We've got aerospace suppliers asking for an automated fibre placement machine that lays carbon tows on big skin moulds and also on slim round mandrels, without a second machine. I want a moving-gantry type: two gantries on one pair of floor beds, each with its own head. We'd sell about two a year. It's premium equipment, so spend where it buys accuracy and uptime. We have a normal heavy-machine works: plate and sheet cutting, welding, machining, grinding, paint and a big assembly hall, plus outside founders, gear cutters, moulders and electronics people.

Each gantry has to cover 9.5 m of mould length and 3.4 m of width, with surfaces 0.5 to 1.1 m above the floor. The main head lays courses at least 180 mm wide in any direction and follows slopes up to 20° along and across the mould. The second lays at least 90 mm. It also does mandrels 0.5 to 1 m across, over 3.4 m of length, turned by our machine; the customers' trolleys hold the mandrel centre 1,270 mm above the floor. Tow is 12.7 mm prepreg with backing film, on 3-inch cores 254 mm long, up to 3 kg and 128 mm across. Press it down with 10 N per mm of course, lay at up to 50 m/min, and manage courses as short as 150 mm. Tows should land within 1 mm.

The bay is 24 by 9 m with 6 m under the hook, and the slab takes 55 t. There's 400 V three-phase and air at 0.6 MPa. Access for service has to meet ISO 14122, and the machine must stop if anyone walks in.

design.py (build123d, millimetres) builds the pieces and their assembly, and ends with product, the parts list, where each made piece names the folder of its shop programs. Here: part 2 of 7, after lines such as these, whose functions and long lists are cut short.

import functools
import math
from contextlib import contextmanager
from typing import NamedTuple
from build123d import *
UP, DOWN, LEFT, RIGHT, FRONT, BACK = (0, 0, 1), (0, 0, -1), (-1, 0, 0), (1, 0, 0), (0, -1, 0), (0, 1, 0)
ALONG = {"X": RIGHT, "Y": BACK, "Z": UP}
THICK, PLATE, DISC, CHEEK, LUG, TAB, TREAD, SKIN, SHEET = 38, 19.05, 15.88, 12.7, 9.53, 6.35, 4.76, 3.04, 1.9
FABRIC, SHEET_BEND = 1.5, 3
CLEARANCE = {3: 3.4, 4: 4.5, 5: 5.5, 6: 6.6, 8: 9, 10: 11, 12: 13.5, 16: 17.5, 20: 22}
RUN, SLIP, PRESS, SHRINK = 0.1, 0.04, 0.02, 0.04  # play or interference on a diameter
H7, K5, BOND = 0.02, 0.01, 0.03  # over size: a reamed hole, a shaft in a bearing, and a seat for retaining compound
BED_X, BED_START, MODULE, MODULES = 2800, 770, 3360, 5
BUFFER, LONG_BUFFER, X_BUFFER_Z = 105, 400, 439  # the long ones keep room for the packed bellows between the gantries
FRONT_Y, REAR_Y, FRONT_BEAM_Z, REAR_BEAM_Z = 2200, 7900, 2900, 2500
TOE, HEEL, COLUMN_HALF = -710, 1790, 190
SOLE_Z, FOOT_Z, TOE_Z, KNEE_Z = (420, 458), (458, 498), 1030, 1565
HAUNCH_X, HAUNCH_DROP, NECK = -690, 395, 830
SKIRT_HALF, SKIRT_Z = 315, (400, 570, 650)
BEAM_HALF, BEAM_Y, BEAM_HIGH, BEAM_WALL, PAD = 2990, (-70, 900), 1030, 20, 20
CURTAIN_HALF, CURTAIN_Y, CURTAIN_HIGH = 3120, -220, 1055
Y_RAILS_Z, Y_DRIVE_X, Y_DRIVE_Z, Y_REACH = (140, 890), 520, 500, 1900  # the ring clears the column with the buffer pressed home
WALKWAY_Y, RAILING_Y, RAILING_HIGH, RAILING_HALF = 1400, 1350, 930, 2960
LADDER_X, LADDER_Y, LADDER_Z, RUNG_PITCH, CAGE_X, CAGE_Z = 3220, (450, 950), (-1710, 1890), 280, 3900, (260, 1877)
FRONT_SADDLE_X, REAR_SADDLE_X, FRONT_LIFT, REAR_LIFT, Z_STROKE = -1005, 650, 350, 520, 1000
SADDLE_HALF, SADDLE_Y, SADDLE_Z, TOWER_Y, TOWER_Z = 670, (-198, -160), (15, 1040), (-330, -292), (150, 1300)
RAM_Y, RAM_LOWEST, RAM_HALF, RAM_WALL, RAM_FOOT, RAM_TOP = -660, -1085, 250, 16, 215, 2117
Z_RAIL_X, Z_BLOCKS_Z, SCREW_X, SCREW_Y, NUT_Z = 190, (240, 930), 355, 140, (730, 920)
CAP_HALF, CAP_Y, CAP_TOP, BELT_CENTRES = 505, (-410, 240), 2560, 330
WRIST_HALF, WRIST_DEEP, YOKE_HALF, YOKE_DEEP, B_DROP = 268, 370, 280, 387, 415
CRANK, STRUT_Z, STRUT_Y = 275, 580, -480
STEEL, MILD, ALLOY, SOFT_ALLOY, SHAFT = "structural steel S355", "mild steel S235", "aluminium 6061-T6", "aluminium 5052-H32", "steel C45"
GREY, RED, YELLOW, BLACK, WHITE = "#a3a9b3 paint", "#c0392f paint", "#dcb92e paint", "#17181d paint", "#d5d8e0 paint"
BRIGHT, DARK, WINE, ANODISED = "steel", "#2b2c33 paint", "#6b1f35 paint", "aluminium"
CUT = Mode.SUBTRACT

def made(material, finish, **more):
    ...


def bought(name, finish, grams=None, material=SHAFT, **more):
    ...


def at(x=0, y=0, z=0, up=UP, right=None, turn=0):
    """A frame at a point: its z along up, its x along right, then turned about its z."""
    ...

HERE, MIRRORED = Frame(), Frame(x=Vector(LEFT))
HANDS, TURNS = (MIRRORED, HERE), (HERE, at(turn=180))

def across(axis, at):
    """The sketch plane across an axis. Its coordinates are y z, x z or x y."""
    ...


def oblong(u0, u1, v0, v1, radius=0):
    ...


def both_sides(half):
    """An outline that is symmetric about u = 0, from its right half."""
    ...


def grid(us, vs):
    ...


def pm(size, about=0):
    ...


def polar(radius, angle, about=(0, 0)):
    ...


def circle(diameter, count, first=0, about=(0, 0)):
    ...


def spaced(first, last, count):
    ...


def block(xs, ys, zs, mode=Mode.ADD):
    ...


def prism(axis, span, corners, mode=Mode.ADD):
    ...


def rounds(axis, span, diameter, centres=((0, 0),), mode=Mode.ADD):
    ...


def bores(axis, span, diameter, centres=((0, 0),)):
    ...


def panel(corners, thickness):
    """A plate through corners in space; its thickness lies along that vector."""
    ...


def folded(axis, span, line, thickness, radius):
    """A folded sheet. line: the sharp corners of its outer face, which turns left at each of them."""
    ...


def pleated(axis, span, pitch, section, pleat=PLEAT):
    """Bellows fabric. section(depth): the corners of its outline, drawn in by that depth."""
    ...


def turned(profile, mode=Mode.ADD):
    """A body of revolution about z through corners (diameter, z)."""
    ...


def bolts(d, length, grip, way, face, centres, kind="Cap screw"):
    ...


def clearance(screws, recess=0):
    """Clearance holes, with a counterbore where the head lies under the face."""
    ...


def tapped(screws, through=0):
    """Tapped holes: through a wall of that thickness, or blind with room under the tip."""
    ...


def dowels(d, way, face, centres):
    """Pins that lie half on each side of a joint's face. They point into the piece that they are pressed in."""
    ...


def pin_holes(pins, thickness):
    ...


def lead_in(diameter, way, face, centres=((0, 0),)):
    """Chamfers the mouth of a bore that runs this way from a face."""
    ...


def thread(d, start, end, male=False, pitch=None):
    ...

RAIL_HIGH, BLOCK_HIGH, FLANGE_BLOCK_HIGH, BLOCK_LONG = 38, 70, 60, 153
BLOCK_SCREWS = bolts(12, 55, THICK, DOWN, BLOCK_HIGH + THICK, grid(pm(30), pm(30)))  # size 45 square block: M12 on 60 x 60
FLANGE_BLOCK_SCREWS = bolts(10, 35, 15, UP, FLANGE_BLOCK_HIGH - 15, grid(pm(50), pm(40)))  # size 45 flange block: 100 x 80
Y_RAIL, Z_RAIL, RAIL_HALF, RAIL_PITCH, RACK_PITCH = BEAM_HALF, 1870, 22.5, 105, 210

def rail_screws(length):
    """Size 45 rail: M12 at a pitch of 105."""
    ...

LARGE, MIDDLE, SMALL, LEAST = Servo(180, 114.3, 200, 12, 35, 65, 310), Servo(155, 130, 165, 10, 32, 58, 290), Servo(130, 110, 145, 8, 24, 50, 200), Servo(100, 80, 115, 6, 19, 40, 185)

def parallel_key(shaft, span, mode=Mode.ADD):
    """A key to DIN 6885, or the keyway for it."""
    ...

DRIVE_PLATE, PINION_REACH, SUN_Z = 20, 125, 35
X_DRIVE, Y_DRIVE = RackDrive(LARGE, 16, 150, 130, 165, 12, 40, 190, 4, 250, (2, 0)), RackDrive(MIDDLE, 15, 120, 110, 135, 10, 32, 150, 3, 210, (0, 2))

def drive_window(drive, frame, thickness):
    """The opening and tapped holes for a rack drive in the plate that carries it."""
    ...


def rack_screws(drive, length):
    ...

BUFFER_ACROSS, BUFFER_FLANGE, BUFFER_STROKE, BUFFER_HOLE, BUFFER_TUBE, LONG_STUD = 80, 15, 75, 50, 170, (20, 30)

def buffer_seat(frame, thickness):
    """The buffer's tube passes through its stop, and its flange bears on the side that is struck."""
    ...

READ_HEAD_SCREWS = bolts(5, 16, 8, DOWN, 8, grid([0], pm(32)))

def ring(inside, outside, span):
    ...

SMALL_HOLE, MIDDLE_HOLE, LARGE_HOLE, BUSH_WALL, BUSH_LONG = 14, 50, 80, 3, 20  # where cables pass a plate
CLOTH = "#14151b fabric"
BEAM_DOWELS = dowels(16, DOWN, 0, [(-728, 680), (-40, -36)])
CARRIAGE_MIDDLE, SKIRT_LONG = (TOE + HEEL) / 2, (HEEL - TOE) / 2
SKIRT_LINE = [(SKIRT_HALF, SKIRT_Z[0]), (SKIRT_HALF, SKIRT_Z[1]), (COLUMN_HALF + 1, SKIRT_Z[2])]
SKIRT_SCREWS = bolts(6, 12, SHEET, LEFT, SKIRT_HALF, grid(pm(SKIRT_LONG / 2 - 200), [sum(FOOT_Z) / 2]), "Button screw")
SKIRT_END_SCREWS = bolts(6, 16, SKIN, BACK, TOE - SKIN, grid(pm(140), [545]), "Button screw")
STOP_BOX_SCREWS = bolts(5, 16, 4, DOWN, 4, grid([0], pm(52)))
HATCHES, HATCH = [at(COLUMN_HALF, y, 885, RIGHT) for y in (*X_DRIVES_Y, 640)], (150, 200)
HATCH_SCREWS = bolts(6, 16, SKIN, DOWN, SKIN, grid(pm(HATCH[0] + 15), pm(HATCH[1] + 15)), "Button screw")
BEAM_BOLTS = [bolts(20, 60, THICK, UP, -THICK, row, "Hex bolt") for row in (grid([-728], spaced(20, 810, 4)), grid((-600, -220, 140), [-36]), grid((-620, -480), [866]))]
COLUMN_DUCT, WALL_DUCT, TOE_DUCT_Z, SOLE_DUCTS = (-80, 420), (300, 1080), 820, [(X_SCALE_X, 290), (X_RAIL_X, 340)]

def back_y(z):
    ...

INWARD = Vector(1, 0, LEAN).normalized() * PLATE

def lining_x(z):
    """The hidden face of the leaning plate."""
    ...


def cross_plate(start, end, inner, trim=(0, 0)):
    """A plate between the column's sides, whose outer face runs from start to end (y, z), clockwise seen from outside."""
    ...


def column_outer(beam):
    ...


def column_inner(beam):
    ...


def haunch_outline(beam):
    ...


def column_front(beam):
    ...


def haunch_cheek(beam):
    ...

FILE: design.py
def haunch_plate(beam):
    (x0, z0), (x1, z1) = haunch_outline(beam)[3], haunch_outline(beam)[2]
    with BuildPart() as part:
        panel([(x0, PLATE, z0), (x0, NECK - PLATE, z0), (x1, NECK - PLATE, z1), (x1, PLATE, z1)], Vector(z1 - z0, 0, x0 - x1).normalized() * PLATE)
    return part.part


def column_gable(beam):
    shoulder = beam - HAUNCH_DROP
    with BuildPart() as part:
        prism("X", (lining_x(shoulder - PLATE) - PLATE, lining_x(shoulder - PLATE)), [(NECK, shoulder + INWARD.Z), (back_y(shoulder) - 5, shoulder + INWARD.Z), (NECK, beam - THICK)])
    return part.part


def column_roof(beam):
    shoulder = beam - HAUNCH_DROP
    return cross_plate((NECK, beam - THICK), (back_y(shoulder), shoulder), lambda z: lining_x(shoulder - PLATE), (12, 0))


def column_back(beam):
    shoulder = beam - HAUNCH_DROP
    return cross_plate((back_y(shoulder), shoulder), (HEEL, TOE_Z), lining_x, (16, 5))


@made(STEEL, GREY)
def make_column_outer():
    return column_outer(FRONT_BEAM_Z)


@made(STEEL, GREY)
def make_column_inner():
    return column_inner(FRONT_BEAM_Z)


@made(STEEL, GREY)
def make_column_front():
    return column_front(FRONT_BEAM_Z)


@made(STEEL, GREY)
def make_haunch_cheek():
    return haunch_cheek(FRONT_BEAM_Z)


@made(STEEL, GREY)
def make_haunch_plate():
    return haunch_plate(FRONT_BEAM_Z)


@made(STEEL, GREY)
def make_column_gable():
    return column_gable(FRONT_BEAM_Z)


@made(STEEL, GREY)
def make_column_roof():
    return column_roof(FRONT_BEAM_Z)


@made(STEEL, GREY)
def make_column_back():
    return column_back(FRONT_BEAM_Z)


@made(STEEL, GREY)
def make_low_column_outer():
    return column_outer(REAR_BEAM_Z)


@made(STEEL, GREY)
def make_low_column_inner():
    return column_inner(REAR_BEAM_Z)


@made(STEEL, GREY)
def make_low_column_front():
    return column_front(REAR_BEAM_Z)


@made(STEEL, GREY)
def make_low_haunch_cheek():
    return haunch_cheek(REAR_BEAM_Z)


@made(STEEL, GREY)
def make_low_haunch_plate():
    return haunch_plate(REAR_BEAM_Z)


@made(STEEL, GREY)
def make_low_column_gable():
    return column_gable(REAR_BEAM_Z)


@made(STEEL, GREY)
def make_low_column_roof():
    return column_roof(REAR_BEAM_Z)


@made(STEEL, GREY)
def make_low_column_back():
    return column_back(REAR_BEAM_Z)


@made(MILD, RED)
def make_skirt():
    """Half a carriage long, to fit the brake"""
    with BuildPart() as part:
        folded("Y", pm(SKIRT_LONG / 2), SKIRT_LINE, SHEET, SHEET_BEND)
        clearance(SKIRT_SCREWS)
    return part.part


@made(MILD, RED)
def make_skirt_end():
    with BuildPart() as part:
        prism("Y", (TOE - SKIN, TOE), both_sides([(174, 490), (174, SKIRT_Z[0]), *SKIRT_LINE]))
        clearance(SKIRT_END_SCREWS)
    return part.part


@made(MILD, GREY)
def make_hatch():
    with BuildPart() as part:
        prism("Z", (0, SKIN), oblong(*pm(HATCH[0] + 30), *pm(HATCH[1] + 30), 15))
        clearance(HATCH_SCREWS)
    return part.part


STOP_BUTTON = "emergency stop button, two contacts, in its box"


@bought(STOP_BUTTON, WHITE, 250, "PC")
def make_stop_box():
    with BuildPart() as part:
        prism("Z", (0, 55), oblong(*pm(45), *pm(44), 6))
        block(pm(20), pm(60), (0, 4))
        clearance(STOP_BOX_SCREWS)
    return part.part


@bought(STOP_BUTTON, "#d02030 plastic", 40, "PC")
def make_stop_button():
    with BuildPart() as part:
        turned([(0, 55), (30, 55), (30, 70), (56, 72), (56, 80), (36, 86), (0, 86)])
    return part.part


CABINET_AT, LUBE_AT = at(COLUMN_HALF + PAD, 600, 1790, RIGHT), at(COLUMN_HALF + PAD, 130, 920, RIGHT)  # the oiler's door opens ahead of the ladder
CABINET, LUBE_UNIT = (400, 490, 230), (250, 255, 185)  # half width, half height, depth


def cabinet_screws(size):
    return bolts(10, 20, 4, DOWN, 4, grid(pm(size[0] + 22), pm(size[1] - 90)))


def cabinet(size):
    with BuildPart() as part:
        block(pm(size[0]), pm(size[1]), (0, size[2] - 20))
        block(pm(size[0] - 8), pm(size[1] - 8), (0, size[2]))
        for y in pm(size[1] - 90):
            block(pm(size[0] + 42), pm(20, y), (0, 4))
        rounds("Z", (size[2], size[2] + 10), 28, grid([size[0] - 60], pm(size[1] / 2)))
        clearance(cabinet_screws(size))
    return part.part


@made(STEEL, GREY)
def make_mounting_pad():
    with BuildPart() as part:
        block(pm(20), pm(20), (-PAD, 0))
        tapped(bolts(10, 20, 0, DOWN, 0, [(0, 0)]), PAD)
    return part.part


@bought("junction cabinet 800 x 980 x 230, IP54, with glands, terminals, fuses and safety I/O", "#8e949c paint", 62000, MILD)
def make_junction_cabinet():
    return cabinet(CABINET)


@bought("central lubrication unit 24 V in its cabinet", GREY, 24000, MILD)
def make_lubrication_unit():
    return cabinet(LUBE_UNIT)


# ---------------------------------------------------------------- beam, walkway and ladder
# Datum: the middle of the beam's underside, over the columns' front face.

BOX_HALF, BOX_Z, SEAT_Y = BEAM_HALF - PLATE, (BEAM_WALL, BEAM_HIGH - BEAM_WALL), BEAM_Y[0] - PAD
RIBS_X, BRACKETS_X = (-2120, -1270, -420, 420, 1270, 2120), spaced(-2700, 2700, 7)
Y_RAILS = [at(x, SEAT_Y, z, FRONT, DOWN) for z in Y_RAILS_Z for x in (-Y_RAIL, 0)]
RACK_Z = Y_DRIVE_Z - 48
Y_RACKS = [at(x, SEAT_Y, RACK_Z, FRONT, UP) for x in (0, Y_RAIL)]
Y_SCALE_Z, Y_STOP_Z, Y_STOP_Y = RACK_Z - 39, 680, -155
FRAME_X = SADDLE_HALF + TREAD
Y_BUFFER_AT, Y_STOP = at(Y_REACH + FRAME_X + BUFFER, Y_STOP_Y, Y_STOP_Z, LEFT), 80
LAMPS, LAMP = [at(x, -10, 0, DOWN) for x in (-1030, 0, 1030)], 600
LAMP_SCREWS = bolts(5, 16, 4, DOWN, 4, grid(pm(LAMP / 2 + 12), [0]))
TOWER_LAMP_AT = (-2940, -35)
MANHOLE_X, MANHOLE_Z = 1760, 530
MANHOLE_SCREWS = bolts(6, 16, SKIN, FRONT, BEAM_Y[1] + SKIN, circle(175, 4, 45, (MANHOLE_X, MANHOLE_Z)), "Button screw")
HORNS_Z, HORN_Y = (130, 925), -35
HORN_SCREWS = bolts(10, 25, LUG, LEFT, CURTAIN_HALF, grid([HORN_Y], HORNS_Z))
CHAIN_ARM_Y, CHAIN_ARM_TOP = 110, 3260
CHAIN_ARM_SCREWS = bolts(12, 35, PLATE, RIGHT, -BEAM_HALF - PLATE, grid(pm(80, CHAIN_ARM_Y), pm(75, -50)))
TROUGH_X, TROUGH_Y, LOWER_RUN, Y_LANES = (200, 3100), (-50, 280), BEAM_HIGH + 30 + TAB, (35, 195)
TROUGH_SCREWS = bolts(6, 16, TAB, DOWN, LOWER_RUN, grid(spaced(TROUGH_X[0] + 130, BOX_HALF - 100, 3), [sum(Y_LANES) / 2]), "Button screw")
Y_CHAIN_FIXED, ROOF_DUCT_X, LAMP_DUCT = TROUGH_X[0] + 105, TROUGH_X[0] - 150, (-520, 40)
FLOOR_DUCTS = grid(pm(BED_X + COLUMN_DUCT[0]), pm(40, COLUMN_DUCT[1]))
ROOF_DUCTS = [grid([ROOF_DUCT_X], pm(half, lane)) for lane, half in zip(Y_LANES, (44, 32))]
Y_ANCHOR_SCREWS = [bolts(6, 12, 6, DOWN, LOWER_RUN + 6, grid([Y_CHAIN_FIXED - 50], pm(42, lane)), "Button screw") for lane in Y_LANES]
LONG_PANEL, SHORT_PANEL, RAIL_TUBE, THIN_TUBE, RAIL_BEND, KERB, COPE = 1920, 800, (34, 2.5), (27, 2.5), 100, (60, 12), 12
LONG_PANELS = [at(x, RAILING_Y, BEAM_HIGH) for x in (-1970, 0, 1970)]
SHORT_PANEL_AT = at(-RAILING_HALF + 20, 885, BEAM_HIGH, turn=90)
GATE_HINGE, GATE_OFFSET, STRAP_Z, BESIDE_POST = 45, 80, 760, 45
GATE_AT = at(LONG_PANELS[-1].origin.X + LONG_PANEL / 2, RAILING_Y - GATE_OFFSET, BEAM_HIGH, turn=-90)
STILE = (50, 30, 2.5, 5)  # width, depth, wall, corner
TOE_BOARD, LANDING_GAP = (100, 5), 50  # to ISO 14122: height and thickness; from the landing to the top rung's middle
GATE_SWITCH_AT, GATE_DUCT = at(GATE_AT.origin.X, 480, BEAM_HIGH), (GATE_AT.origin.X - 80, 480)
GATE_SWITCH_SCREWS = bolts(5, 16, 4, DOWN, 4, grid([0], pm(30)))
STAY_Z = (-870, 600)
STAY_SCREWS = bolts(10, 25, LUG, LEFT, BEAM_HALF + PAD + LUG, [(0, 55)])


def kerb_screws(length):
    inner = pm(length / 6 + BESIDE_POST) if length == LONG_PANEL else ()
    return bolts(8, 20, KERB[1], DOWN, KERB[1], grid((*pm(length / 2 - BESIDE_POST), *inner), [0]))


@made(STEEL, GREY)
def make_beam_floor():
    with BuildPart() as part:
        block(pm(BOX_HALF), BEAM_Y, (0, BEAM_WALL))
        for screws in BEAM_BOLTS:
            tapped(screws.within(*[hand * at(BED_X) for hand in HANDS]), BEAM_WALL)
        pin_holes(BEAM_DOWELS.within(*[hand * at(BED_X) for hand in HANDS]), BEAM_WALL)
        bores("Z", (0, BEAM_WALL), MIDDLE_HOLE, FLOOR_DUCTS)
        tapped(LAMP_SCREWS.within(*LAMPS), BEAM_WALL)
        bores("Z", (0, BEAM_WALL), SMALL_HOLE, [LAMP_DUCT])
    return part.part


@made(STEEL, GREY)
def make_beam_roof():
    with BuildPart() as part:
        block(pm(BOX_HALF), BEAM_Y, (BOX_Z[1], BEAM_HIGH))
        tapped(bolts(20, BEAM_WALL, 0, DOWN, BEAM_HIGH, [TOWER_LAMP_AT]), BEAM_WALL)
        tapped(bolts(8, 20, KERB[1], DOWN, KERB[1], [(BESIDE_POST - SHORT_PANEL / 2, 0)]).within(SHORT_PANEL_AT), BEAM_WALL)
        for hole, centres in zip((LARGE_HOLE, MIDDLE_HOLE, SMALL_HOLE), (*ROOF_DUCTS, [GATE_DUCT])):
            bores("Z", (BOX_Z[1], BEAM_HIGH), hole, centres)
        tapped(GATE_SWITCH_SCREWS.within(GATE_SWITCH_AT), BEAM_WALL)
    return part.part


@made(STEEL, GREY)
def make_beam_face():
    with BuildPart() as part:
        block(pm(BOX_HALF), (BEAM_Y[0], BEAM_Y[0] + BEAM_WALL), BOX_Z)
    return part.part


@made(STEEL, GREY)
def make_beam_back():
    with BuildPart() as part:
        block((0, BOX_HALF), (BEAM_Y[1] - PLATE, BEAM_Y[1]), BOX_Z)
        bores("Y", BEAM_Y, 140, [(MANHOLE_X, MANHOLE_Z)])
        tapped(MANHOLE_SCREWS, PLATE)
    return part.part


@made(MILD, GREY)
def make_beam_cover():
    with BuildPart() as part:
        rounds("Y", (BEAM_Y[1], BEAM_Y[1] + SKIN), 200, [(MANHOLE_X, MANHOLE_Z)])
        clearance(MANHOLE_SCREWS)
    return part.part


@made(STEEL, GREY)
def make_beam_rib():
    with BuildPart() as part:
        block(pm(CHEEK / 2), (BEAM_Y[0] + BEAM_WALL, BEAM_Y[1] - PLATE), BOX_Z)
        prism("X", pm(CHEEK), oblong(130, 700, 200, 830, 150), CUT)
    return part.part


@made(STEEL, GREY)
def make_beam_end():
    with BuildPart() as part:
        block((-BEAM_HALF, -BOX_HALF), BEAM_Y, (0, BEAM_HIGH))
        for beam in (FRONT_BEAM_Z, REAR_BEAM_Z):
            tapped(CHAIN_ARM_SCREWS.within(at(z=CHAIN_ARM_TOP - beam)), PLATE)
        prism("X", (-BEAM_HALF, -BOX_HALF), oblong(260, 760, 120, 520, 60), CUT)
    return part.part


def seat_strip(wide, screws):
    with BuildPart() as part:
        block(pm(BEAM_HALF), (SEAT_Y, BEAM_Y[0]), wide)
        tapped(screws, PAD)
    return part.part


@made(STEEL, GREY)
def make_y_rail_seat():
    return seat_strip(pm(40, Y_RAILS_Z[0]), rail_screws(Y_RAIL).within(*Y_RAILS[:2]))


@made(STEEL, GREY)
def make_y_rack_seat():
    return seat_strip((RACK_Z - 50, RACK_Z), rack_screws(Y_DRIVE, Y_RAIL).within(*Y_RACKS))


@made(STEEL, GREY)
def make_y_stop():
    face = Y_BUFFER_AT.origin.X
    with BuildPart() as part:
        block((face, face + Y_STOP), (Y_STOP_Y - BUFFER_ACROSS / 2, BEAM_Y[0]), pm(BUFFER_ACROSS / 2, Y_STOP_Z))
        buffer_seat(Y_BUFFER_AT, Y_STOP)
    return part.part


@made(STEEL, GREY)
def make_beam_horn():
    with BuildPart() as part:
        block((BEAM_HALF, CURTAIN_HALF - LUG), pm(20, HORN_Y), pm(20, HORNS_Z[0]))
        tapped(HORN_SCREWS._replace(heads=HORN_SCREWS.heads[:1]))
    return part.part


@made(STEEL, GREY)
def make_curtain_end():
    with BuildPart() as part:
        prism("X", (CURTAIN_HALF - LUG, CURTAIN_HALF), oblong(CURTAIN_Y - 3, 0, -2, CURTAIN_HIGH + 2, 5))
        clearance(HORN_SCREWS)
    return part.part


def curtain(length):
    """From the saddle's frame, x = 0, to the beam's end. Of its 120 pleats fewer are drawn"""
    with BuildPart() as part:
        pleated("X", (0, length), 50, lambda d: [(BEAM_Y[0] - 8, d), (CURTAIN_Y + d, d), (CURTAIN_Y + d, CURTAIN_HIGH - d), (BEAM_Y[0] - 8, CURTAIN_HIGH - d)])
    return part.part


CURTAIN = CURTAIN_HALF - LUG - FRAME_X


@bought("beam bellows of coated fabric 1055 x 140, front left", CLOTH, material="fabric")
def make_front_left_curtain():
    return curtain(CURTAIN + FRONT_SADDLE_X)


@bought("beam bellows of coated fabric 1055 x 140, front right", CLOTH, material="fabric")
def make_front_right_curtain():
    return curtain(CURTAIN - FRONT_SADDLE_X)


@bought("beam bellows of coated fabric 1055 x 140, rear left", CLOTH, material="fabric")
def make_rear_left_curtain():
    return curtain(CURTAIN + REAR_SADDLE_X)


@bought("beam bellows of coated fabric 1055 x 140, rear right", CLOTH, material="fabric")
def make_rear_right_curtain():
    return curtain(CURTAIN - REAR_SADDLE_X)


@bought("LED strip lamp 600 mm 24 V 12 W", "#ffffff plastic", 450, "PC")
def make_strip_lamp():
    with BuildPart() as part:
        prism("X", pm(LAMP / 2), [(-22, 0), (22, 0), (22, 34, 15), (-22, 34, 15)])
        block(pm(LAMP / 2 + 22), pm(12), (0, 4))
        clearance(LAMP_SCREWS)
    return part.part


SIGNAL_TOWER = "signal tower, LED 24 V 5 W"


@bought(SIGNAL_TOWER, "black plastic", 300, "PC")
def make_signal_stem():
    with BuildPart() as part:
        turned([(0, -BEAM_WALL), (20, -BEAM_WALL), (20, 0), (60, 0), (60, 15), (25, 30), (25, 120), (68, 130), (68, 190), (0, 190)])
        thread(20, (0, 0, 0), (0, 0, -BEAM_WALL), male=True)
    return part.part


@bought(SIGNAL_TOWER, "#ff7a30 plastic", 120, "PC")
def make_signal_lens():
    with BuildPart() as part:
        rounds("Z", (190, 290), 70)
    return part.part


@bought(SIGNAL_TOWER, "#33202e plastic", 120, "PC")
def make_signal_top():
    with BuildPart() as part:
        turned([(0, 290), (68, 290), (68, 400), (56, 410), (0, 410)])
    return part.part


@made(STEEL, GREY)
def make_walkway_bracket():
    top = BEAM_HIGH - LUG
    with BuildPart() as part:
        prism("X", pm(LUG / 2), [(BEAM_Y[1], 720), (BEAM_Y[1] + 40, 720), (WALKWAY_Y, top - 50), (WALKWAY_Y, top), (BEAM_Y[1], top)])
    return part.part


@made(STEEL, GREY)
def make_walkway():
    screws = kerb_screws(LONG_PANEL).within(*LONG_PANELS)
    with BuildPart() as part:
        block((0, BEAM_HALF), (BEAM_Y[1], WALKWAY_Y), (BEAM_HIGH - LUG, BEAM_HIGH))
        tapped(screws._replace(heads=[h for h in screws.heads if h[0] > 0]), LUG)
        tapped(bolts(8, 20, KERB[1], DOWN, KERB[1], [(SHORT_PANEL / 2 - BESIDE_POST, 0)]).within(MIRRORED * SHORT_PANEL_AT), LUG)
    return part.part


def kerb(length):
    with BuildPart() as part:
        block(pm(length / 2 + 22), pm(KERB[0] / 2), (0, KERB[1]))
        clearance(kerb_screws(length))
    return part.part


def hoop_line(length):
    return [(-length / 2, 0, KERB[1]), (-length / 2, 0, RAILING_HIGH), (length / 2, 0, RAILING_HIGH), (length / 2, 0, KERB[1])]


def hoop(length):
    with BuildPart() as part:
        with BuildLine():
            FilletPolyline(*hoop_line(length), radius=RAIL_BEND)
        with BuildSketch(Plane(hoop_line(length)[0])):
            Circle(RAIL_TUBE[0] / 2)
            Circle(RAIL_TUBE[0] / 2 - RAIL_TUBE[1], mode=CUT)
        sweep()
    return part.part


def tube(axis, span, outside, wall):
    with BuildPart() as part:
        rounds(axis, span, outside)
        bores(axis, span, outside - 2 * wall)
    return part.part


def box_tube(axis, span, us, vs, wall, radius):
    prism(axis, span, oblong(*us, *vs, radius))
    prism(axis, span, oblong(us[0] + wall, us[1] - wall, vs[0] + wall, vs[1] - wall, radius - wall), CUT)


@made(MILD, YELLOW)
def make_long_kerb():
    return kerb(LONG_PANEL)


@made(MILD, YELLOW)
def make_short_kerb():
    return kerb(SHORT_PANEL)


def toe_board(length):
    with BuildPart() as part:
        block(pm(length / 2 + 22), (KERB[0] / 2 - TOE_BOARD[1], KERB[0] / 2), (KERB[1], KERB[1] + TOE_BOARD[0]))
    return part.part


@made(MILD, YELLOW)
def make_long_toe_board():
    return toe_board(LONG_PANEL)


@made(MILD, YELLOW)
def make_short_toe_board():
    return toe_board(SHORT_PANEL)


@made(STEEL, GREY)
def make_landing():
    with BuildPart() as part:
        block((BEAM_HALF, LADDER_X - LANDING_GAP), (LADDER_Y[0], BEAM_Y[1]), (BEAM_HIGH - LUG, BEAM_HIGH))
    return part.part


@bought("inductive safety switch, two channels, 24 V, range 15", "#b89a22 paint", 220, "PBT-GF30")
def make_gate_switch():
    """It senses the shut gate's kerb above it."""
    with BuildPart() as part:
        block(pm(20), pm(20), (0, GATE_HINGE - 7))
        block(pm(12), pm(38), (0, 4))
        clearance(GATE_SWITCH_SCREWS)
    return part.part


@made(MILD, YELLOW)
def make_long_hoop():
    return hoop(LONG_PANEL)


@made(MILD, YELLOW)
def make_short_hoop():
    return hoop(SHORT_PANEL)


@made(MILD, YELLOW)
def make_railing_post():
    with BuildPart() as part:
        add(tube("Z", (KERB[1], RAILING_HIGH - COPE), *RAIL_TUBE))
        bores("X", pm(RAIL_TUBE[0]), RAIL_TUBE[0], [(0, RAILING_HIGH)])
    return part.part


def knee_rail(span):
    """Coped at both ends for uprights that stand this far apart."""
    with BuildPart() as part:
        add(tube("X", pm(span / 2 - COPE), *THIN_TUBE))
        bores("Z", pm(RAIL_TUBE[0]), RAIL_TUBE[0], grid(pm(span / 2), [0]))
    return part.part


@made(MILD, YELLOW)
def make_knee_rail():
    return knee_rail(LONG_PANEL / 3)


@made(MILD, YELLOW)
def make_end_knee_rail():
    return knee_rail(SHORT_PANEL / 2)


SPRING_HINGE = "self-closing gate pivot, weld-on, with stops"


@bought(SPRING_HINGE, YELLOW, material=MILD)
def make_gate_pivot():
    with BuildPart() as part:
        rounds("Z", (0, GATE_HINGE - 10.05), 60)
        bores("Z", (4, GATE_HINGE), 25 + RUN)
        bores("Z", (4, 20), 40 + RUN)
    return part.part


@bought(SPRING_HINGE, YELLOW, material=MILD)
def make_gate_shoe():
    with BuildPart() as part:
        block((-22, 120), pm(25), (GATE_HINGE - 10, GATE_HINGE))
        rounds("Z", (4.05, GATE_HINGE), 25)
        rounds("Z", (4.05, 19.95), 40)
    return part.part


@made(MILD, YELLOW)
def make_gate_strap():
    """The gate's upper hinge: it loops round the gate's upright and is welded to the railing's last post."""
    span, post = (STRAP_Z, STRAP_Z + LUG), RAIL_TUBE[0] / 2
    end, eye = -GATE_OFFSET - post, post + 0.5
    with BuildPart() as part:
        prism("Z", span, [(end, -32), (32, -32, 25), (32, 32, 25), (end, 32)])
        prism("Z", span, [(end, -post), (-GATE_OFFSET / 2, -post), (-post, -eye), (eye, -eye, 16), (eye, eye, 16), (-post, eye), (-GATE_OFFSET / 2, post), (end, post)], CUT)
    return part.part


@made(MILD, YELLOW)
def make_stile():
    with BuildPart() as part:
        box_tube("Z", LADDER_Z, pm(STILE[0] / 2), pm(STILE[1] / 2), *STILE[2:])
    return part.part


@made(MILD, YELLOW)
def make_rung():
    return tube("Y", (LADDER_Y[0] + STILE[1] / 2, LADDER_Y[1] - STILE[1] / 2), *THIN_TUBE)


@made(MILD, YELLOW)
def make_ladder_stay():
    with BuildPart() as part:
        block((BEAM_HALF + PAD + LUG, LADDER_X - STILE[0] / 2), pm(5), pm(25))
    return part.part


@made(MILD, YELLOW)
def make_stay_foot():
    with BuildPart() as part:
        prism("X", (BEAM_HALF + PAD, BEAM_HALF + PAD + LUG), oblong(*pm(22), -35, 80, 5))
        clearance(STAY_SCREWS)
    return part.part


CAGE_BAR, CAGE_BEND = (25, 5), 80
CAGE_Y = (LADDER_Y[0] - STILE[1] / 2, LADDER_Y[1] + STILE[1] / 2)
CAGE_LINE = [(LADDER_X - 20, CAGE_Y[0] - CAGE_BAR[1]), (CAGE_X, CAGE_Y[0] - CAGE_BAR[1]), (CAGE_X, CAGE_Y[1] + CAGE_BAR[1]), (LADDER_X - 20, CAGE_Y[1] + CAGE_BAR[1])]


@made(MILD, YELLOW)
def make_cage_hoop():
    with BuildPart() as part:
        folded("Z", pm(CAGE_BAR[0] / 2), CAGE_LINE, CAGE_BAR[1], CAGE_BEND)
    return part.part


@made(MILD, YELLOW)
def make_cage_bar():
    with BuildPart() as part:
        block(pm(10), (0, CAGE_BAR[1]), (CAGE_Z[0] - 12, CAGE_Z[1] + 12))
    return part.part


@made(STEEL, GREY)
def make_trough_sleeper():
    with BuildPart() as part:
        block(pm(25), TROUGH_Y, (BEAM_HIGH, LOWER_RUN - TAB))
        tapped(TROUGH_SCREWS._replace(heads=[(0, *TROUGH_SCREWS.heads[0][1:])]))
    return part.part


@made(MILD, GREY)
def make_trough_floor():
    with BuildPart() as part:
        block(TROUGH_X, TROUGH_Y, (LOWER_RUN - TAB, LOWER_RUN))
        clearance(TROUGH_SCREWS)
        for screws in Y_ANCHOR_SCREWS:
            tapped(screws, TAB)
    return part.part


@made(MILD, GREY)
def make_trough_side():
    with BuildPart() as part:
        block(TROUGH_X, (0, TREAD), (LOWER_RUN, LOWER_RUN + 65))
    return part.part


# ---------------------------------------------------------------- saddle
# Datum: the ram's centre line, at the beam's datum.

Y_BLOCKS = [at(x, SEAT_Y, z, FRONT, DOWN) for x, z in grid(pm(480), Y_RAILS_Z)]
Y_DRIVES = [at(x, SADDLE_Y[0] - DRIVE_PLATE, Y_DRIVE_Z, FRONT) for x in pm(Y_DRIVE_X)]
Y_READ_HEAD = at(0, SADDLE_Y[1], Y_SCALE_Z, BACK, UP)
Z_SEAT_Y = TOWER_Y[0] - FLANGE_BLOCK_HIGH
Z_BLOCKS = [at(x, Z_SEAT_Y, z, BACK) for x, z in grid(pm(Z_RAIL_X), Z_BLOCKS_Z)]
RIB_X = pm(PLATE / 2, Z_RAIL_X)
FRAME_SCREWS = bolts(8, 20, TREAD, LEFT, FRAME_X, grid([sum(SADDLE_Y) / 2], (90, 400, 965)), "Button screw")
COVER_Y, COVER_X, COVER_Z = -242, (300, SADDLE_HALF), pm(460, Y_DRIVE_Z)
COVER_LINE = [(SADDLE_Y[0], COVER_Z[1]), (COVER_Y, COVER_Z[1]), (COVER_Y, COVER_Z[0]), (SADDLE_Y[0], COVER_Z[0])]
COVER_SCREWS = bolts(6, 16, SHEET, BACK, COVER_Y, grid([610], pm(255, Y_DRIVE_Z)), "Button screw")
NUT_AT, NUT_HALF, NUT_BLOCK_Y = at(SCREW_X, RAM_Y + SCREW_Y, NUT_Z[1]), 65, (RAM_Y + SCREW_Y - 70, RAM_Y + SCREW_Y + 70)
NUT_BLOCK_SCREWS = bolts(12, 110, 90, BACK, -20, grid(pm(48), (-160, -60)))
NUT_BODY, NUT_PASSAGE, BEARING_6007 = (75, 95), 56, 62
NUT_SCREWS = bolts(10, 35, 18, DOWN, 18, circle(93, 6))
BALANCER_X, BALANCER_Y, BALANCER_Z = 235, -245, 175
EYE_SCREW = bolts(16, 70, 52, LEFT, RIB_X[1] + 52, [(0, 0)])
MAST_Y = (SADDLE_Y[0], SADDLE_Y[0] + PLATE)
SADDLE_EARTH = at(165, MAST_Y[1], 1260, BACK)
LINK, Y_BENDS = (130, 60), (205, 185)  # the chains' width and height; their radii
Y_CHAIN_ENDS = [(300, 1700), (760, 1520)]
# The Z chain stands behind the cap. Its datum's y points up, and its z away from the ram
Z_CHAIN_AT, Z_LINK, Z_BEND, Z_LOOP = at(up=BACK, right=LEFT), (220, 50), 125, 1560
Z_CHAIN_END, Z_CHAIN_FLOOR = (1400, SADDLE_Y[1] + LUG), RAM_Y + RAM_HALF + LUG
Z_CHAIN_SCREWS = bolts(6, 12, 6, DOWN, Z_CHAIN_END[1] + 6, grid(pm(70), [Z_CHAIN_END[0] - 50]), "Button screw")


def z_anchor_screws(lift):
    return bolts(6, 12, 6, DOWN, Z_CHAIN_FLOOR + 6, grid(pm(70), [RAM_LOWEST + lift + RAM_TOP - 40]), "Button screw")


def chain_screws(end, lane):
    return bolts(8, 20, 6, DOWN, end[1] + 6, grid([end[0] - 50], pm(42, lane)))


@made(STEEL, GREY)
def make_saddle_plate():
    with BuildPart() as part:
        prism("Y", SADDLE_Y, oblong(*pm(SADDLE_HALF), *SADDLE_Z))
        clearance(BLOCK_SCREWS.within(*Y_BLOCKS))
        for frame in Y_DRIVES:
            drive_window(Y_DRIVE, frame, THICK)
        tapped(FRAME_SCREWS)
        tapped(FRAME_SCREWS.within(MIRRORED))
        tapped(READ_HEAD_SCREWS.within(Y_READ_HEAD))
    return part.part


@made(STEEL, GREY)
def make_saddle_rib():
    with BuildPart() as part:
        block(RIB_X, (TOWER_Y[1], SADDLE_Y[0]), TOWER_Z)
        tapped(EYE_SCREW.within(at(0, BALANCER_Y, BALANCER_Z)), PLATE)
    return part.part


@made(STEEL, GREY)
def make_saddle_tower():
    with BuildPart() as part:
        prism("Y", TOWER_Y, both_sides([(270, TOWER_Z[0]), (270, NUT_Z[0] - 110), (430, NUT_Z[0] - 20), (430, TOWER_Z[1])]))
        tapped(FLANGE_BLOCK_SCREWS.within(*Z_BLOCKS))
    return part.part


@made(STEEL, GREY)
def make_nut_seat():
    with BuildPart() as part:
        block(pm(NUT_HALF, SCREW_X), (NUT_BLOCK_Y[1], TOWER_Y[0]), NUT_Z)
        tapped(NUT_BLOCK_SCREWS.within(NUT_AT))
    return part.part


@made(STEEL, GREY)
def make_cover_post():
    with BuildPart() as part:
        rounds("Y", (COVER_Y + SHEET, SADDLE_Y[0]), 25)
        tapped(COVER_SCREWS._replace(heads=[(0, COVER_Y, 0)]))
    return part.part


@made(MILD, RED)
def make_saddle_cover():
    with BuildPart() as part:
        folded("X", COVER_X, COVER_LINE, SHEET, SHEET_BEND)
        prism("Y", pm(5, COVER_Y), oblong(COVER_X[0] - 30, Y_DRIVE_X + 66, *pm(66, Y_DRIVE_Z), 20), CUT)
        clearance(COVER_SCREWS)
    return part.part


@made(MILD, GREY)
def make_saddle_frame():
    with BuildPart() as part:
        prism("X", (SADDLE_HALF, FRAME_X), [(COVER_Y, -2), (-76, -2), (-76, 40), (-150, 40), (-150, CURTAIN_HIGH - 60), (-76, CURTAIN_HIGH - 60), (-76, CURTAIN_HIGH + 2), (COVER_Y, CURTAIN_HIGH + 2)])
        clearance(FRAME_SCREWS)
    return part.part


@made(STEEL, GREY)
def make_chain_mast():
    (x0, z0), (x1, z1) = Y_CHAIN_ENDS
    with BuildPart() as part:
        prism("Y", MAST_Y, [(130, SADDLE_Z[1]), (430, SADDLE_Z[1]), (430, 1130), (520, 1170), (x1, z1 - 110), (x1, z1), (x1 - 130, z1), (400, 1310), (x0, 1310), (x0, z0), (x0 - 110, z0), (130, 1310)])
    return part.part


def chain_shelf(end, lane):
    with BuildPart() as part:
        block((end[0] - 100, end[0]), (MAST_Y[1], lane + LINK[0] / 2), (end[1] - PAD, end[1]))
        tapped(chain_screws(end, lane), PAD)
    return part.part


@made(STEEL, GREY)
def make_upper_shelf():
    return chain_shelf(Y_CHAIN_ENDS[0], Y_LANES[0])


@made(STEEL, GREY)
def make_lower_shelf():
    return chain_shelf(Y_CHAIN_ENDS[1], Y_LANES[1])


def energy_chain(axis, sides, start, loop, floor, fixed, high, pitch):
    """An open chain in the plane across an axis: from start (u, z) over the loop (u, radius) and along the floor to u = fixed.
    Each end has a flat bracket. Links, pins and the combs that hold the cables aren't drawn"""
    way, (u, radius) = math.copysign(1, loop[0] - start[0]), loop
    centre = Vector(u, floor + high / 2 + radius)
    top = centre + Vector(0, radius)
    begin = Vector(start[0], start[1] + high / 2)
    upper = [begin + (top - begin) * t for t in spaced(0, 1, round((top - begin).length / pitch) + 1)]
    bend = [centre + Vector(way * math.sin(t), math.cos(t)) * radius for t in spaced(0, math.pi, round(math.pi * radius / pitch) + 1)]
    lower = [Vector(s, bend[-1].Y) for s in [*spaced(u, fixed, round(abs(u - fixed) / pitch) + 1)[1:], fixed - way * 100]]
    pins = [Vector(start[0] - way * 100, begin.Y), *upper[:-1], *bend, *lower]
    runs = [(b - a).normalized() for a, b in zip(pins, pins[1:])]
    normals = [Vector(-r.Y, r.X) * way for r in runs]
    mitres = [normals[0], normals[0], *[(m + n) / (1 + m.dot(n)) for m, n in zip(normals[1:], normals[2:])], normals[-1]]
    corners = [0, 1, *range(len(upper), len(upper) + len(bend)), len(pins) - 1]
    edge = lambda side: [tuple(pins[k] + mitres[k] * side * high / 2)[:2] for k in corners]
    for span in ((sides[0], sides[0] + 12), (sides[1] - 12, sides[1])):
        prism(axis, span, edge(1) + edge(-1)[::-1])
    bars = [Face(Wire.make_polygon([across(axis, sides[0] + 6).from_local_coords((a + b) / 2 + r * s + n * side * t) for s, t in ((-15, high / 2 - 10), (15, high / 2 - 10), (15, high / 2 - 4), (-15, high / 2 - 4))]))
            for a, b, r, n in list(zip(pins, pins[1:], runs, normals))[1:-1] for side in pm(1)]
    extrude(bars, sides[1] - sides[0] - 12, dir=ALONG[axis])
    for end, z in (start, (fixed, floor)):
        prism(axis, sides, oblong(end - way * 100, end - way * 10, z, z + 6))


def y_loop(k, saddle):
    """Each loop lies where the chain's length puts it for this place of the saddle."""
    return (1520, 1330)[k] + (saddle - FRONT_SADDLE_X) / 2 - saddle, Y_BENDS[k]


def y_chain(k, saddle):
    with BuildPart() as part:
        energy_chain("Y", pm(LINK[0] / 2, Y_LANES[k]), Y_CHAIN_ENDS[k], y_loop(k, saddle), LOWER_RUN, Y_CHAIN_FIXED - saddle, LINK[1], 70)
        clearance(chain_screws(Y_CHAIN_ENDS[k], Y_LANES[k]))
        clearance(Y_ANCHOR_SCREWS[k].within(at(-saddle)))
    return part.part


CHAIN = "#1b1c20 plastic"


@bought("energy chain 130 x 60, R205, power, front", CHAIN, material="PA6-GF30")
def make_front_power_chain():
    return y_chain(0, FRONT_SADDLE_X)


@bought("energy chain 130 x 60, R185, signals and air, front", CHAIN, material="PA6-GF30")
def make_front_signal_chain():
    return y_chain(1, FRONT_SADDLE_X)


@bought("energy chain 130 x 60, R205, power, rear", CHAIN, material="PA6-GF30")
def make_rear_power_chain():
    return y_chain(0, REAR_SADDLE_X)


@bought("energy chain 130 x 60, R185, signals and air, rear", CHAIN, material="PA6-GF30")
def make_rear_signal_chain():
    return y_chain(1, REAR_SADDLE_X)


def z_chain(lift):
    with BuildPart() as part:
        energy_chain("X", pm(Z_LINK[0] / 2), Z_CHAIN_END, (Z_LOOP + lift / 2, Z_BEND), Z_CHAIN_FLOOR, RAM_LOWEST + lift + RAM_TOP + 10, Z_LINK[1], 60)
        clearance(Z_CHAIN_SCREWS)
        clearance(z_anchor_screws(lift))
    return part.part


@bought("energy chain 220 x 50, R125, front", CHAIN, material="PA6-GF30")
def make_front_z_chain():
    return z_chain(FRONT_LIFT)


@bought("energy chain 220 x 50, R125, rear", CHAIN, material="PA6-GF30")
def make_rear_z_chain():
    return z_chain(REAR_LIFT)


@made(STEEL, GREY)
def make_z_chain_stand():
    with BuildPart() as part:
        block(pm(Z_LINK[0] / 2), (SADDLE_Y[1], Z_CHAIN_END[1]), (SADDLE_Z[1] - 80, Z_CHAIN_END[0]))
        tapped(Z_CHAIN_SCREWS.within(Z_CHAIN_AT), LUG)
    return part.part


@made(STEEL, GREY)
def make_z_chain_pad():
    """Its datum is the ram's."""
    with BuildPart() as part:
        block(pm(Z_LINK[0] / 2), (RAM_HALF, RAM_HALF + LUG), (RAM_TOP - 90, RAM_TOP - 15))
        tapped(z_anchor_screws(0).within(at(0, -RAM_Y, -RAM_LOWEST) * Z_CHAIN_AT), LUG)
    return part.part


@made(SHAFT, GREY)
def make_nut_block():
    with BuildPart() as part:
        block(pm(NUT_HALF), pm(70), (NUT_Z[0] - NUT_Z[1], 0))
        bores("Z", (-NUT_BODY[1], 0), NUT_BODY[0])
        bores("Z", (NUT_Z[0] - NUT_Z[1], 0), NUT_PASSAGE)
        lead_in(NUT_BODY[0], DOWN, 0)
        clearance(NUT_BLOCK_SCREWS, 50)
        tapped(NUT_SCREWS)
    return part.part


BALL_SCREW = "ball screw 50 x 20, ground, with machined ends and preloaded nut"


@bought(BALL_SCREW, BRIGHT, 2900)
def make_ball_nut():
    with BuildPart() as part:
        turned([(50 + RUN, -92), (NUT_BODY[0] - SLIP, -92), (NUT_BODY[0] - SLIP, 0), (110, 0), (110, 18), (50 + RUN, 18)])
        clearance(NUT_SCREWS)
    return part.part


# Its stroke outlasts the ram's at both ends, so that the stop collars and not its piston end the travel
BALANCER_SPARE, BALANCER_FLOOR, BALANCER_PISTON, BALANCER_GLAND = 25, 40, 25, 20
BALANCER_STROKE = Z_STROKE + 2 * BALANCER_SPARE

BALANCER, BALANCER_LONG = f"nitrogen gas spring 60 x {BALANCER_STROKE}, 8 kN", BALANCER_FLOOR + BALANCER_STROKE + BALANCER_PISTON + BALANCER_GLAND


def side_eye():
    rounds("X", (RIB_X[1], RIB_X[1] + EYE_SCREW.grip), 50)
    clearance(EYE_SCREW)


@bought(BALANCER, DARK, 12000)
def make_balancer():
    with BuildPart() as part:
        rounds("Z", (28, BALANCER_LONG), 60, [(BALANCER_X, 0)])
        rounds("Z", (12, 28), 28, [(BALANCER_X, 0)])
        side_eye()
        bores("Z", (BALANCER_FLOOR, BALANCER_LONG - BALANCER_GLAND), 40 + RUN, [(BALANCER_X, 0)])
        bores("Z", (BALANCER_FLOOR, BALANCER_LONG), 25 + RUN, [(BALANCER_X, 0)])
    return part.part


@bought(BALANCER, "chrome", 4800)
def make_balancer_rod():
    piston = BALANCER_Z + BALANCER_FLOOR + BALANCER_SPARE - (RAM_LOWEST + ROD_EYE_Z)
    with BuildPart() as part:
        rounds("Z", (piston, -12), 25, [(BALANCER_X, 0)])
        rounds("Z", (piston, piston + BALANCER_PISTON), 40, [(BALANCER_X, 0)])
        side_eye()
    return part.part


# ---------------------------------------------------------------- ram and cap
# Datum: where the head's centre line meets the wrist's A axis.

RAM_Z, BASE_TOP = (RAM_FOOT + PLATE, RAM_TOP), RAM_TOP + 2 * PLATE
Z_RAILS = [at(x, RAM_HALF + PAD, RAM_Z[0] + 6, BACK, LEFT) for x in pm(Z_RAIL_X)]
RAM_FOOT_SCREWS = [bolts(16, 35, PLATE, DOWN, RAM_Z[0], grid(xs, [y])) for xs, y in ((spaced(-200, 200, 5), -282), (spaced(-90, 90, 3), 282))]
CAP_BASE_SCREWS = bolts(16, 35, PLATE, DOWN, BASE_TOP, grid(pm(195), (-195, 0, 195)))
SCREW_AT, LOWER_BLOCK_Z, SUPPORT_Z, STOP_RING, SCREW_END = at(SCREW_X, SCREW_Y), (685, 760), 2063, 40, 30
LOW_STOP = NUT_Z[0] - (RAM_LOWEST + Z_STROKE + LOWER_BLOCK_Z[1])  # as long as the packed boot
LOWER_BLOCK_SCREWS = bolts(12, 110, 95, LEFT, RAM_HALF + 95 - SCREW_X, grid(pm(45), pm(20, sum(LOWER_BLOCK_Z) / 2)))
SUPPORT_SCREWS = bolts(10, 35, 18, UP, BASE_TOP - PLATE - 18, circle(140, 4, 45))
Z_MOTOR_AT, PULLEY_Z, PULLEYS, BELT = at(SCREW_X, SCREW_Y - BELT_CENTRES, BASE_TOP + 75), (BASE_TOP + 10, BASE_TOP + 48), (70, 140), 4
SHELF_HALF, SHELF_LEG, TENSIONING = 115, (25, 55), 8
SHELF_SCREWS = bolts(10, 90, DRIVE_PLATE + SHELF_LEG[1], DOWN, 0, grid(pm(SHELF_HALF - SHELF_LEG[0] / 2), pm(30)))
CAP_BEND, CAP_SEAM = 40, sum(CAP_Y) / 2
CAP_LINE = [(CAP_HALF, 0), (CAP_HALF, CAP_Y[1] - CAP_SEAM), (-CAP_HALF, CAP_Y[1] - CAP_SEAM), (-CAP_HALF, 0)]
CAP_SCREWS = bolts(6, 25, PLATE, UP, BASE_TOP - PLATE, grid(pm(CAP_HALF - SKIN - 15), pm(250, CAP_SEAM)))
ROD_EYE_Z, ROD_EYE_Y = 2445, BALANCER_Y - RAM_Y
RAM_DUCT, RAM_INLETS = (0, 60), grid(spaced(-95, 95, 3), [RAM_TOP - 200])
RAM_DOWELS = dowels(16, DOWN, RAM_FOOT, grid(pm(150), [-282]))
STRUT_DUCT, RAM_EARTH = (70, STRUT_Z + 40), at(-170, -250, BASE_TOP)
RAM_BOX_AT, RAM_BOX = at(0, -170, BASE_TOP), (110, 100, 150)


@made(STEEL, GREY)
def make_ram_tube():
    with BuildPart() as part:
        box_tube("Z", RAM_Z, pm(RAM_HALF), pm(RAM_HALF), RAM_WALL, 2 * RAM_WALL)
        for hand in HANDS:
            tapped(LOWER_BLOCK_SCREWS.within(hand * SCREW_AT), RAM_WALL)
        bores("Y", (0, RAM_HALF), LARGE_HOLE, RAM_INLETS)
        bores("Y", (-RAM_HALF, 0), SMALL_HOLE, grid(pm(STRUT_DUCT[0]), STRUT_DUCT[1:]))
    return part.part


@made(STEEL, GREY)
def make_z_rail_seat():
    with BuildPart() as part:
        block((Z_RAIL_X - 40, Z_RAIL_X + 28), (RAM_HALF, RAM_HALF + PAD), RAM_Z)
        tapped(rail_screws(Z_RAIL).within(Z_RAILS[1]), PAD)
    return part.part


@made(STEEL, GREY)
def make_ram_foot():
    with BuildPart() as part:
        prism("Z", (RAM_FOOT, RAM_Z[0]), both_sides([(RAM_HALF + 8, -310, 10), (RAM_HALF + 8, 274, 10), (118, 274, 10), (118, 310, 10)]))
        bores("Z", (RAM_FOOT, RAM_Z[0]), 380)
        pin_holes(RAM_DOWELS, PLATE)
        for screws in RAM_FOOT_SCREWS:
            clearance(screws)
    return part.part


@made(STEEL, GREY)
def make_ram_head():
    with BuildPart() as part:
        prism("Z", (RAM_TOP, RAM_TOP + PLATE), both_sides([(RAM_HALF + 8, -RAM_HALF - 8, 10), (RAM_HALF + 8, 318, 10), (150, 318, 10), (150, RAM_HALF + 8, 10)]))
        bores("Z", (RAM_TOP, BASE_TOP), 220, [RAM_DUCT])
        tapped(CAP_BASE_SCREWS, PLATE)
    return part.part


@made(STEEL, GREY)
def make_balancer_arm():
    foot = RAM_TOP + PLATE
    with BuildPart() as part:
        prism("X", (RIB_X[1] - THICK, RIB_X[1]), [(248, foot), (316, foot), (316, ROD_EYE_Z - 35, 20), (ROD_EYE_Y + 32, ROD_EYE_Z - 35, 10), (ROD_EYE_Y + 32, ROD_EYE_Z + 35, 10), (248, ROD_EYE_Z + 60, 10)])
        tapped(EYE_SCREW.within(at(0, ROD_EYE_Y, ROD_EYE_Z)), THICK)
    return part.part


@bought(BALL_SCREW, BRIGHT)
def make_ball_screw():
    low = LOWER_BLOCK_Z[0]
    with BuildPart() as part:
        turned([(0, low + 3), (35 + K5, low + 3), (35 + K5, low + 18), (42, low + 18), (42, low + 40), (50, low + 40), (50, SUPPORT_Z), (40 + K5, SUPPORT_Z), (40 + K5, BASE_TOP), (SCREW_END, BASE_TOP), (SCREW_END, PULLEY_Z[1]), (0, PULLEY_Z[1])])
        parallel_key(SCREW_END, PULLEY_Z)
    return part.part


@made(SHAFT, GREY)
def make_lower_screw_block():
    with BuildPart() as part:
        block((RAM_HALF - SCREW_X, 65), pm(60), LOWER_BLOCK_Z)
        bores("Z", (LOWER_BLOCK_Z[0], LOWER_BLOCK_Z[0] + 20), BEARING_6007 - PRESS)
        bores("Z", LOWER_BLOCK_Z, 54)
        lead_in(BEARING_6007 - PRESS, UP, LOWER_BLOCK_Z[0])
        clearance(LOWER_BLOCK_SCREWS, 75)
    return part.part


@bought("ball bearing 6007-2RS", BRIGHT, material="bearing steel 100Cr6")
def make_screw_bearing_outer():
    return ring(48 + RUN, BEARING_6007, (LOWER_BLOCK_Z[0] + 4, LOWER_BLOCK_Z[0] + 18))


@bought("ball bearing 6007-2RS", BRIGHT, material="bearing steel 100Cr6")
def make_screw_bearing_inner():
    return ring(35, 48, (LOWER_BLOCK_Z[0] + 4, LOWER_BLOCK_Z[0] + 18))


SUPPORT = "flanged screw support bearing, bore 40, paired angular-contact, with lock nut"


@bought(SUPPORT, "blackened steel", 4200)
def make_screw_support():
    top = BASE_TOP - PLATE
    with BuildPart() as part:
        rounds("Z", (SUPPORT_Z, top - 18), 110)
        prism("Z", (top - 18, top), oblong(*pm(65), *pm(65), 10))
        bores("Z", (SUPPORT_Z, top), 56 + RUN)
        bores("Z", (SUPPORT_Z + 10, top - 10), 70 + RUN)
        clearance(SUPPORT_SCREWS)
    return part.part


@bought(SUPPORT, BRIGHT, 1100)
def make_screw_support_inner():
    with BuildPart() as part:
        rounds("Z", (SUPPORT_Z, BASE_TOP), 56)
        rounds("Z", (SUPPORT_Z + 10.05, BASE_TOP - PLATE - 10.05), 70)
        bores("Z", (SUPPORT_Z, BASE_TOP), 40)
    return part.part


@bought("polyurethane stop collar 72 x 58 x 40", "black plastic", material="TPU")
def make_stop_ring():
    return ring(58, 72, (0, STOP_RING))


@bought("polyurethane stop collar 72 x 58 x 55", "black plastic", material="TPU")
def make_long_stop_ring():
    return ring(58, 72, (0, LOW_STOP))


def boot(lift):
    """Half of its 40 folds are drawn"""
    long = NUT_Z[0] - (RAM_LOWEST + lift + LOWER_BLOCK_Z[1])
    folds = [(80 + 30 * (k % 2), LOWER_BLOCK_Z[1] + z) for k, z in enumerate(spaced(0, long, 41))]
    with BuildPart() as part:
        turned(folds + [(d - 2 * FABRIC, z) for d, z in reversed(folds)])
    return part.part


@bought("round bellows of coated fabric 110 x 77, front", CLOTH, material="fabric")
def make_front_boot():
    return boot(FRONT_LIFT)


@bought("round bellows of coated fabric 110 x 77, rear", CLOTH, material="fabric")
def make_rear_boot():
    return boot(REAR_LIFT)


@made(STEEL, GREY)
def make_cap_base():
    span = (BASE_TOP - PLATE, BASE_TOP)
    with BuildPart() as part:
        prism("Z", span, oblong(*pm(CAP_HALF), *CAP_Y, CAP_BEND + SKIN))
        bores("Z", span, 220, [RAM_DUCT])
        bores("Z", span, 70, grid(pm(SCREW_X), [SCREW_Y]))
        bores("Z", span, 50, [(0, -345)])  # air for the motors
        clearance(CAP_BASE_SCREWS)
        clearance(CAP_SCREWS)
        tapped(SUPPORT_SCREWS.within(*[hand * SCREW_AT for hand in HANDS]), PLATE)
        tapped(SHELF_SCREWS.within(*[hand * Z_MOTOR_AT for hand in HANDS]), PLATE)
        tapped(box_screws(RAM_BOX).within(RAM_BOX_AT), PLATE)
    return part.part


def box_screws(size):
    return bolts(6, 12, 4, DOWN, 4, grid(pm(size[0] + 14), [0]))


def terminal_box(size):
    with BuildPart() as part:
        prism("Z", (0, size[2]), oblong(*pm(size[0]), *pm(size[1]), 10))
        block(pm(size[0] + 26), pm(20), (0, 4))
        clearance(box_screws(size))
    return part.part


@bought("terminal box 220 x 200 x 150, IP65, with keyed sockets, air valves and regulators", WHITE, 4500, MILD)
def make_ram_box():
    return terminal_box(RAM_BOX)


@made(SHAFT, "blackened steel")
def make_motor_shelf():
    """It slides in its slots to tension the belt."""
    with BuildPart() as part:
        block(pm(SHELF_HALF), pm(SHELF_HALF), (-DRIVE_PLATE, 0))
        bores("Z", (-DRIVE_PLATE, 0), LARGE.pilot)
        lead_in(LARGE.pilot, DOWN, 0)
        tapped(LARGE.screws(), DRIVE_PLATE)
        with BuildSketch(Plane.XY) as slots:
            with Locations(*SHELF_SCREWS.heads):
                SlotCenterToCenter(2 * TENSIONING, CLEARANCE[10], rotation=90)
        extrude(slots.sketch, -DRIVE_PLATE, mode=CUT)
    return part.part


@made(SHAFT, "blackened steel")
def make_shelf_leg():
    with BuildPart() as part:
        block((SHELF_HALF - SHELF_LEG[0], SHELF_HALF), pm(SHELF_HALF), (-DRIVE_PLATE - SHELF_LEG[1], -DRIVE_PLATE))
        clearance(SHELF_SCREWS)
    return part.part


def pulley(diameter, shaft):
    """Keyed and shrunk on. Its teeth and the belt's aren't drawn"""
    low, high = PULLEY_Z
    with BuildPart() as part:
        turned([(shaft - SHRINK, low), (diameter + 12, low), (diameter + 12, low + 3), (diameter, low + 3), (diameter, high - 3), (diameter + 12, high - 3), (diameter + 12, high), (shaft - SHRINK, high)])
        parallel_key(shaft, PULLEY_Z, CUT)
    return part.part


@bought("timing pulley 28-8M-30, bore 35 with keyway", BRIGHT)
def make_motor_pulley():
    return pulley(PULLEYS[0], LARGE.shaft)


@bought("timing pulley 56-8M-30, bore 30 with keyway", BRIGHT)
def make_screw_pulley():
    return pulley(PULLEYS[1], SCREW_END)


@bought("timing belt 1000-8M-30 with carbon cord", "black rubber", material="rubber")
def make_z_belt():
    slope = math.degrees(math.asin((PULLEYS[1] - PULLEYS[0]) / 2 / BELT_CENTRES))
    with BuildPart() as part:
        for grown, mode in ((BELT, Mode.ADD), (0, CUT)):
            small, large = [d / 2 + grown for d in PULLEYS]
            a, b = polar(small, -slope, (0, -BELT_CENTRES)), polar(large, -slope)
            with BuildSketch(Plane.XY.offset(PULLEY_Z[0] + 4)):
                with BuildLine():
                    Line(a, b)
                    ThreePointArc(b, (0, large), (-b[0], b[1]))
                    Line((-b[0], b[1]), (-a[0], a[1]))
                    ThreePointArc((-a[0], a[1]), (0, -BELT_CENTRES - small), a)
                make_face()
            extrude(amount=30, dir=UP, mode=mode)
    return part.part


@made(MILD, RED)
def make_cap_wall():
    with BuildPart() as part:
        folded("Z", (BASE_TOP, CAP_TOP - SKIN), CAP_LINE, SKIN, CAP_BEND)
    return part.part


@made(MILD, RED)
def make_cap_lid():
    with BuildPart() as part:
        prism("Z", (CAP_TOP - SKIN, CAP_TOP), oblong(*pm(CAP_HALF), *CAP_Y, CAP_BEND + SKIN))
    return part.part


@made(MILD, RED)
def make_cap_lug():
    with BuildPart() as part:
        block(pm(15), pm(15), (BASE_TOP, BASE_TOP + TAB))
        tapped(CAP_SCREWS._replace(heads=[(0, 0, BASE_TOP - PLATE)]), TAB)
    return part.part


# ---------------------------------------------------------------- wrist of the front gantry

BOX_TOP, GEAR_WALL_Y, BEARING_WALL_Y = RAM_FOOT - PLATE, (-335, -335 + THICK), (WRIST_DEEP - THICK, WRIST_DEEP)
WALL_OUTLINE = both_sides([(90, -178), (WRIST_HALF - PLATE, -19), (WRIST_HALF - PLATE, BOX_TOP)])
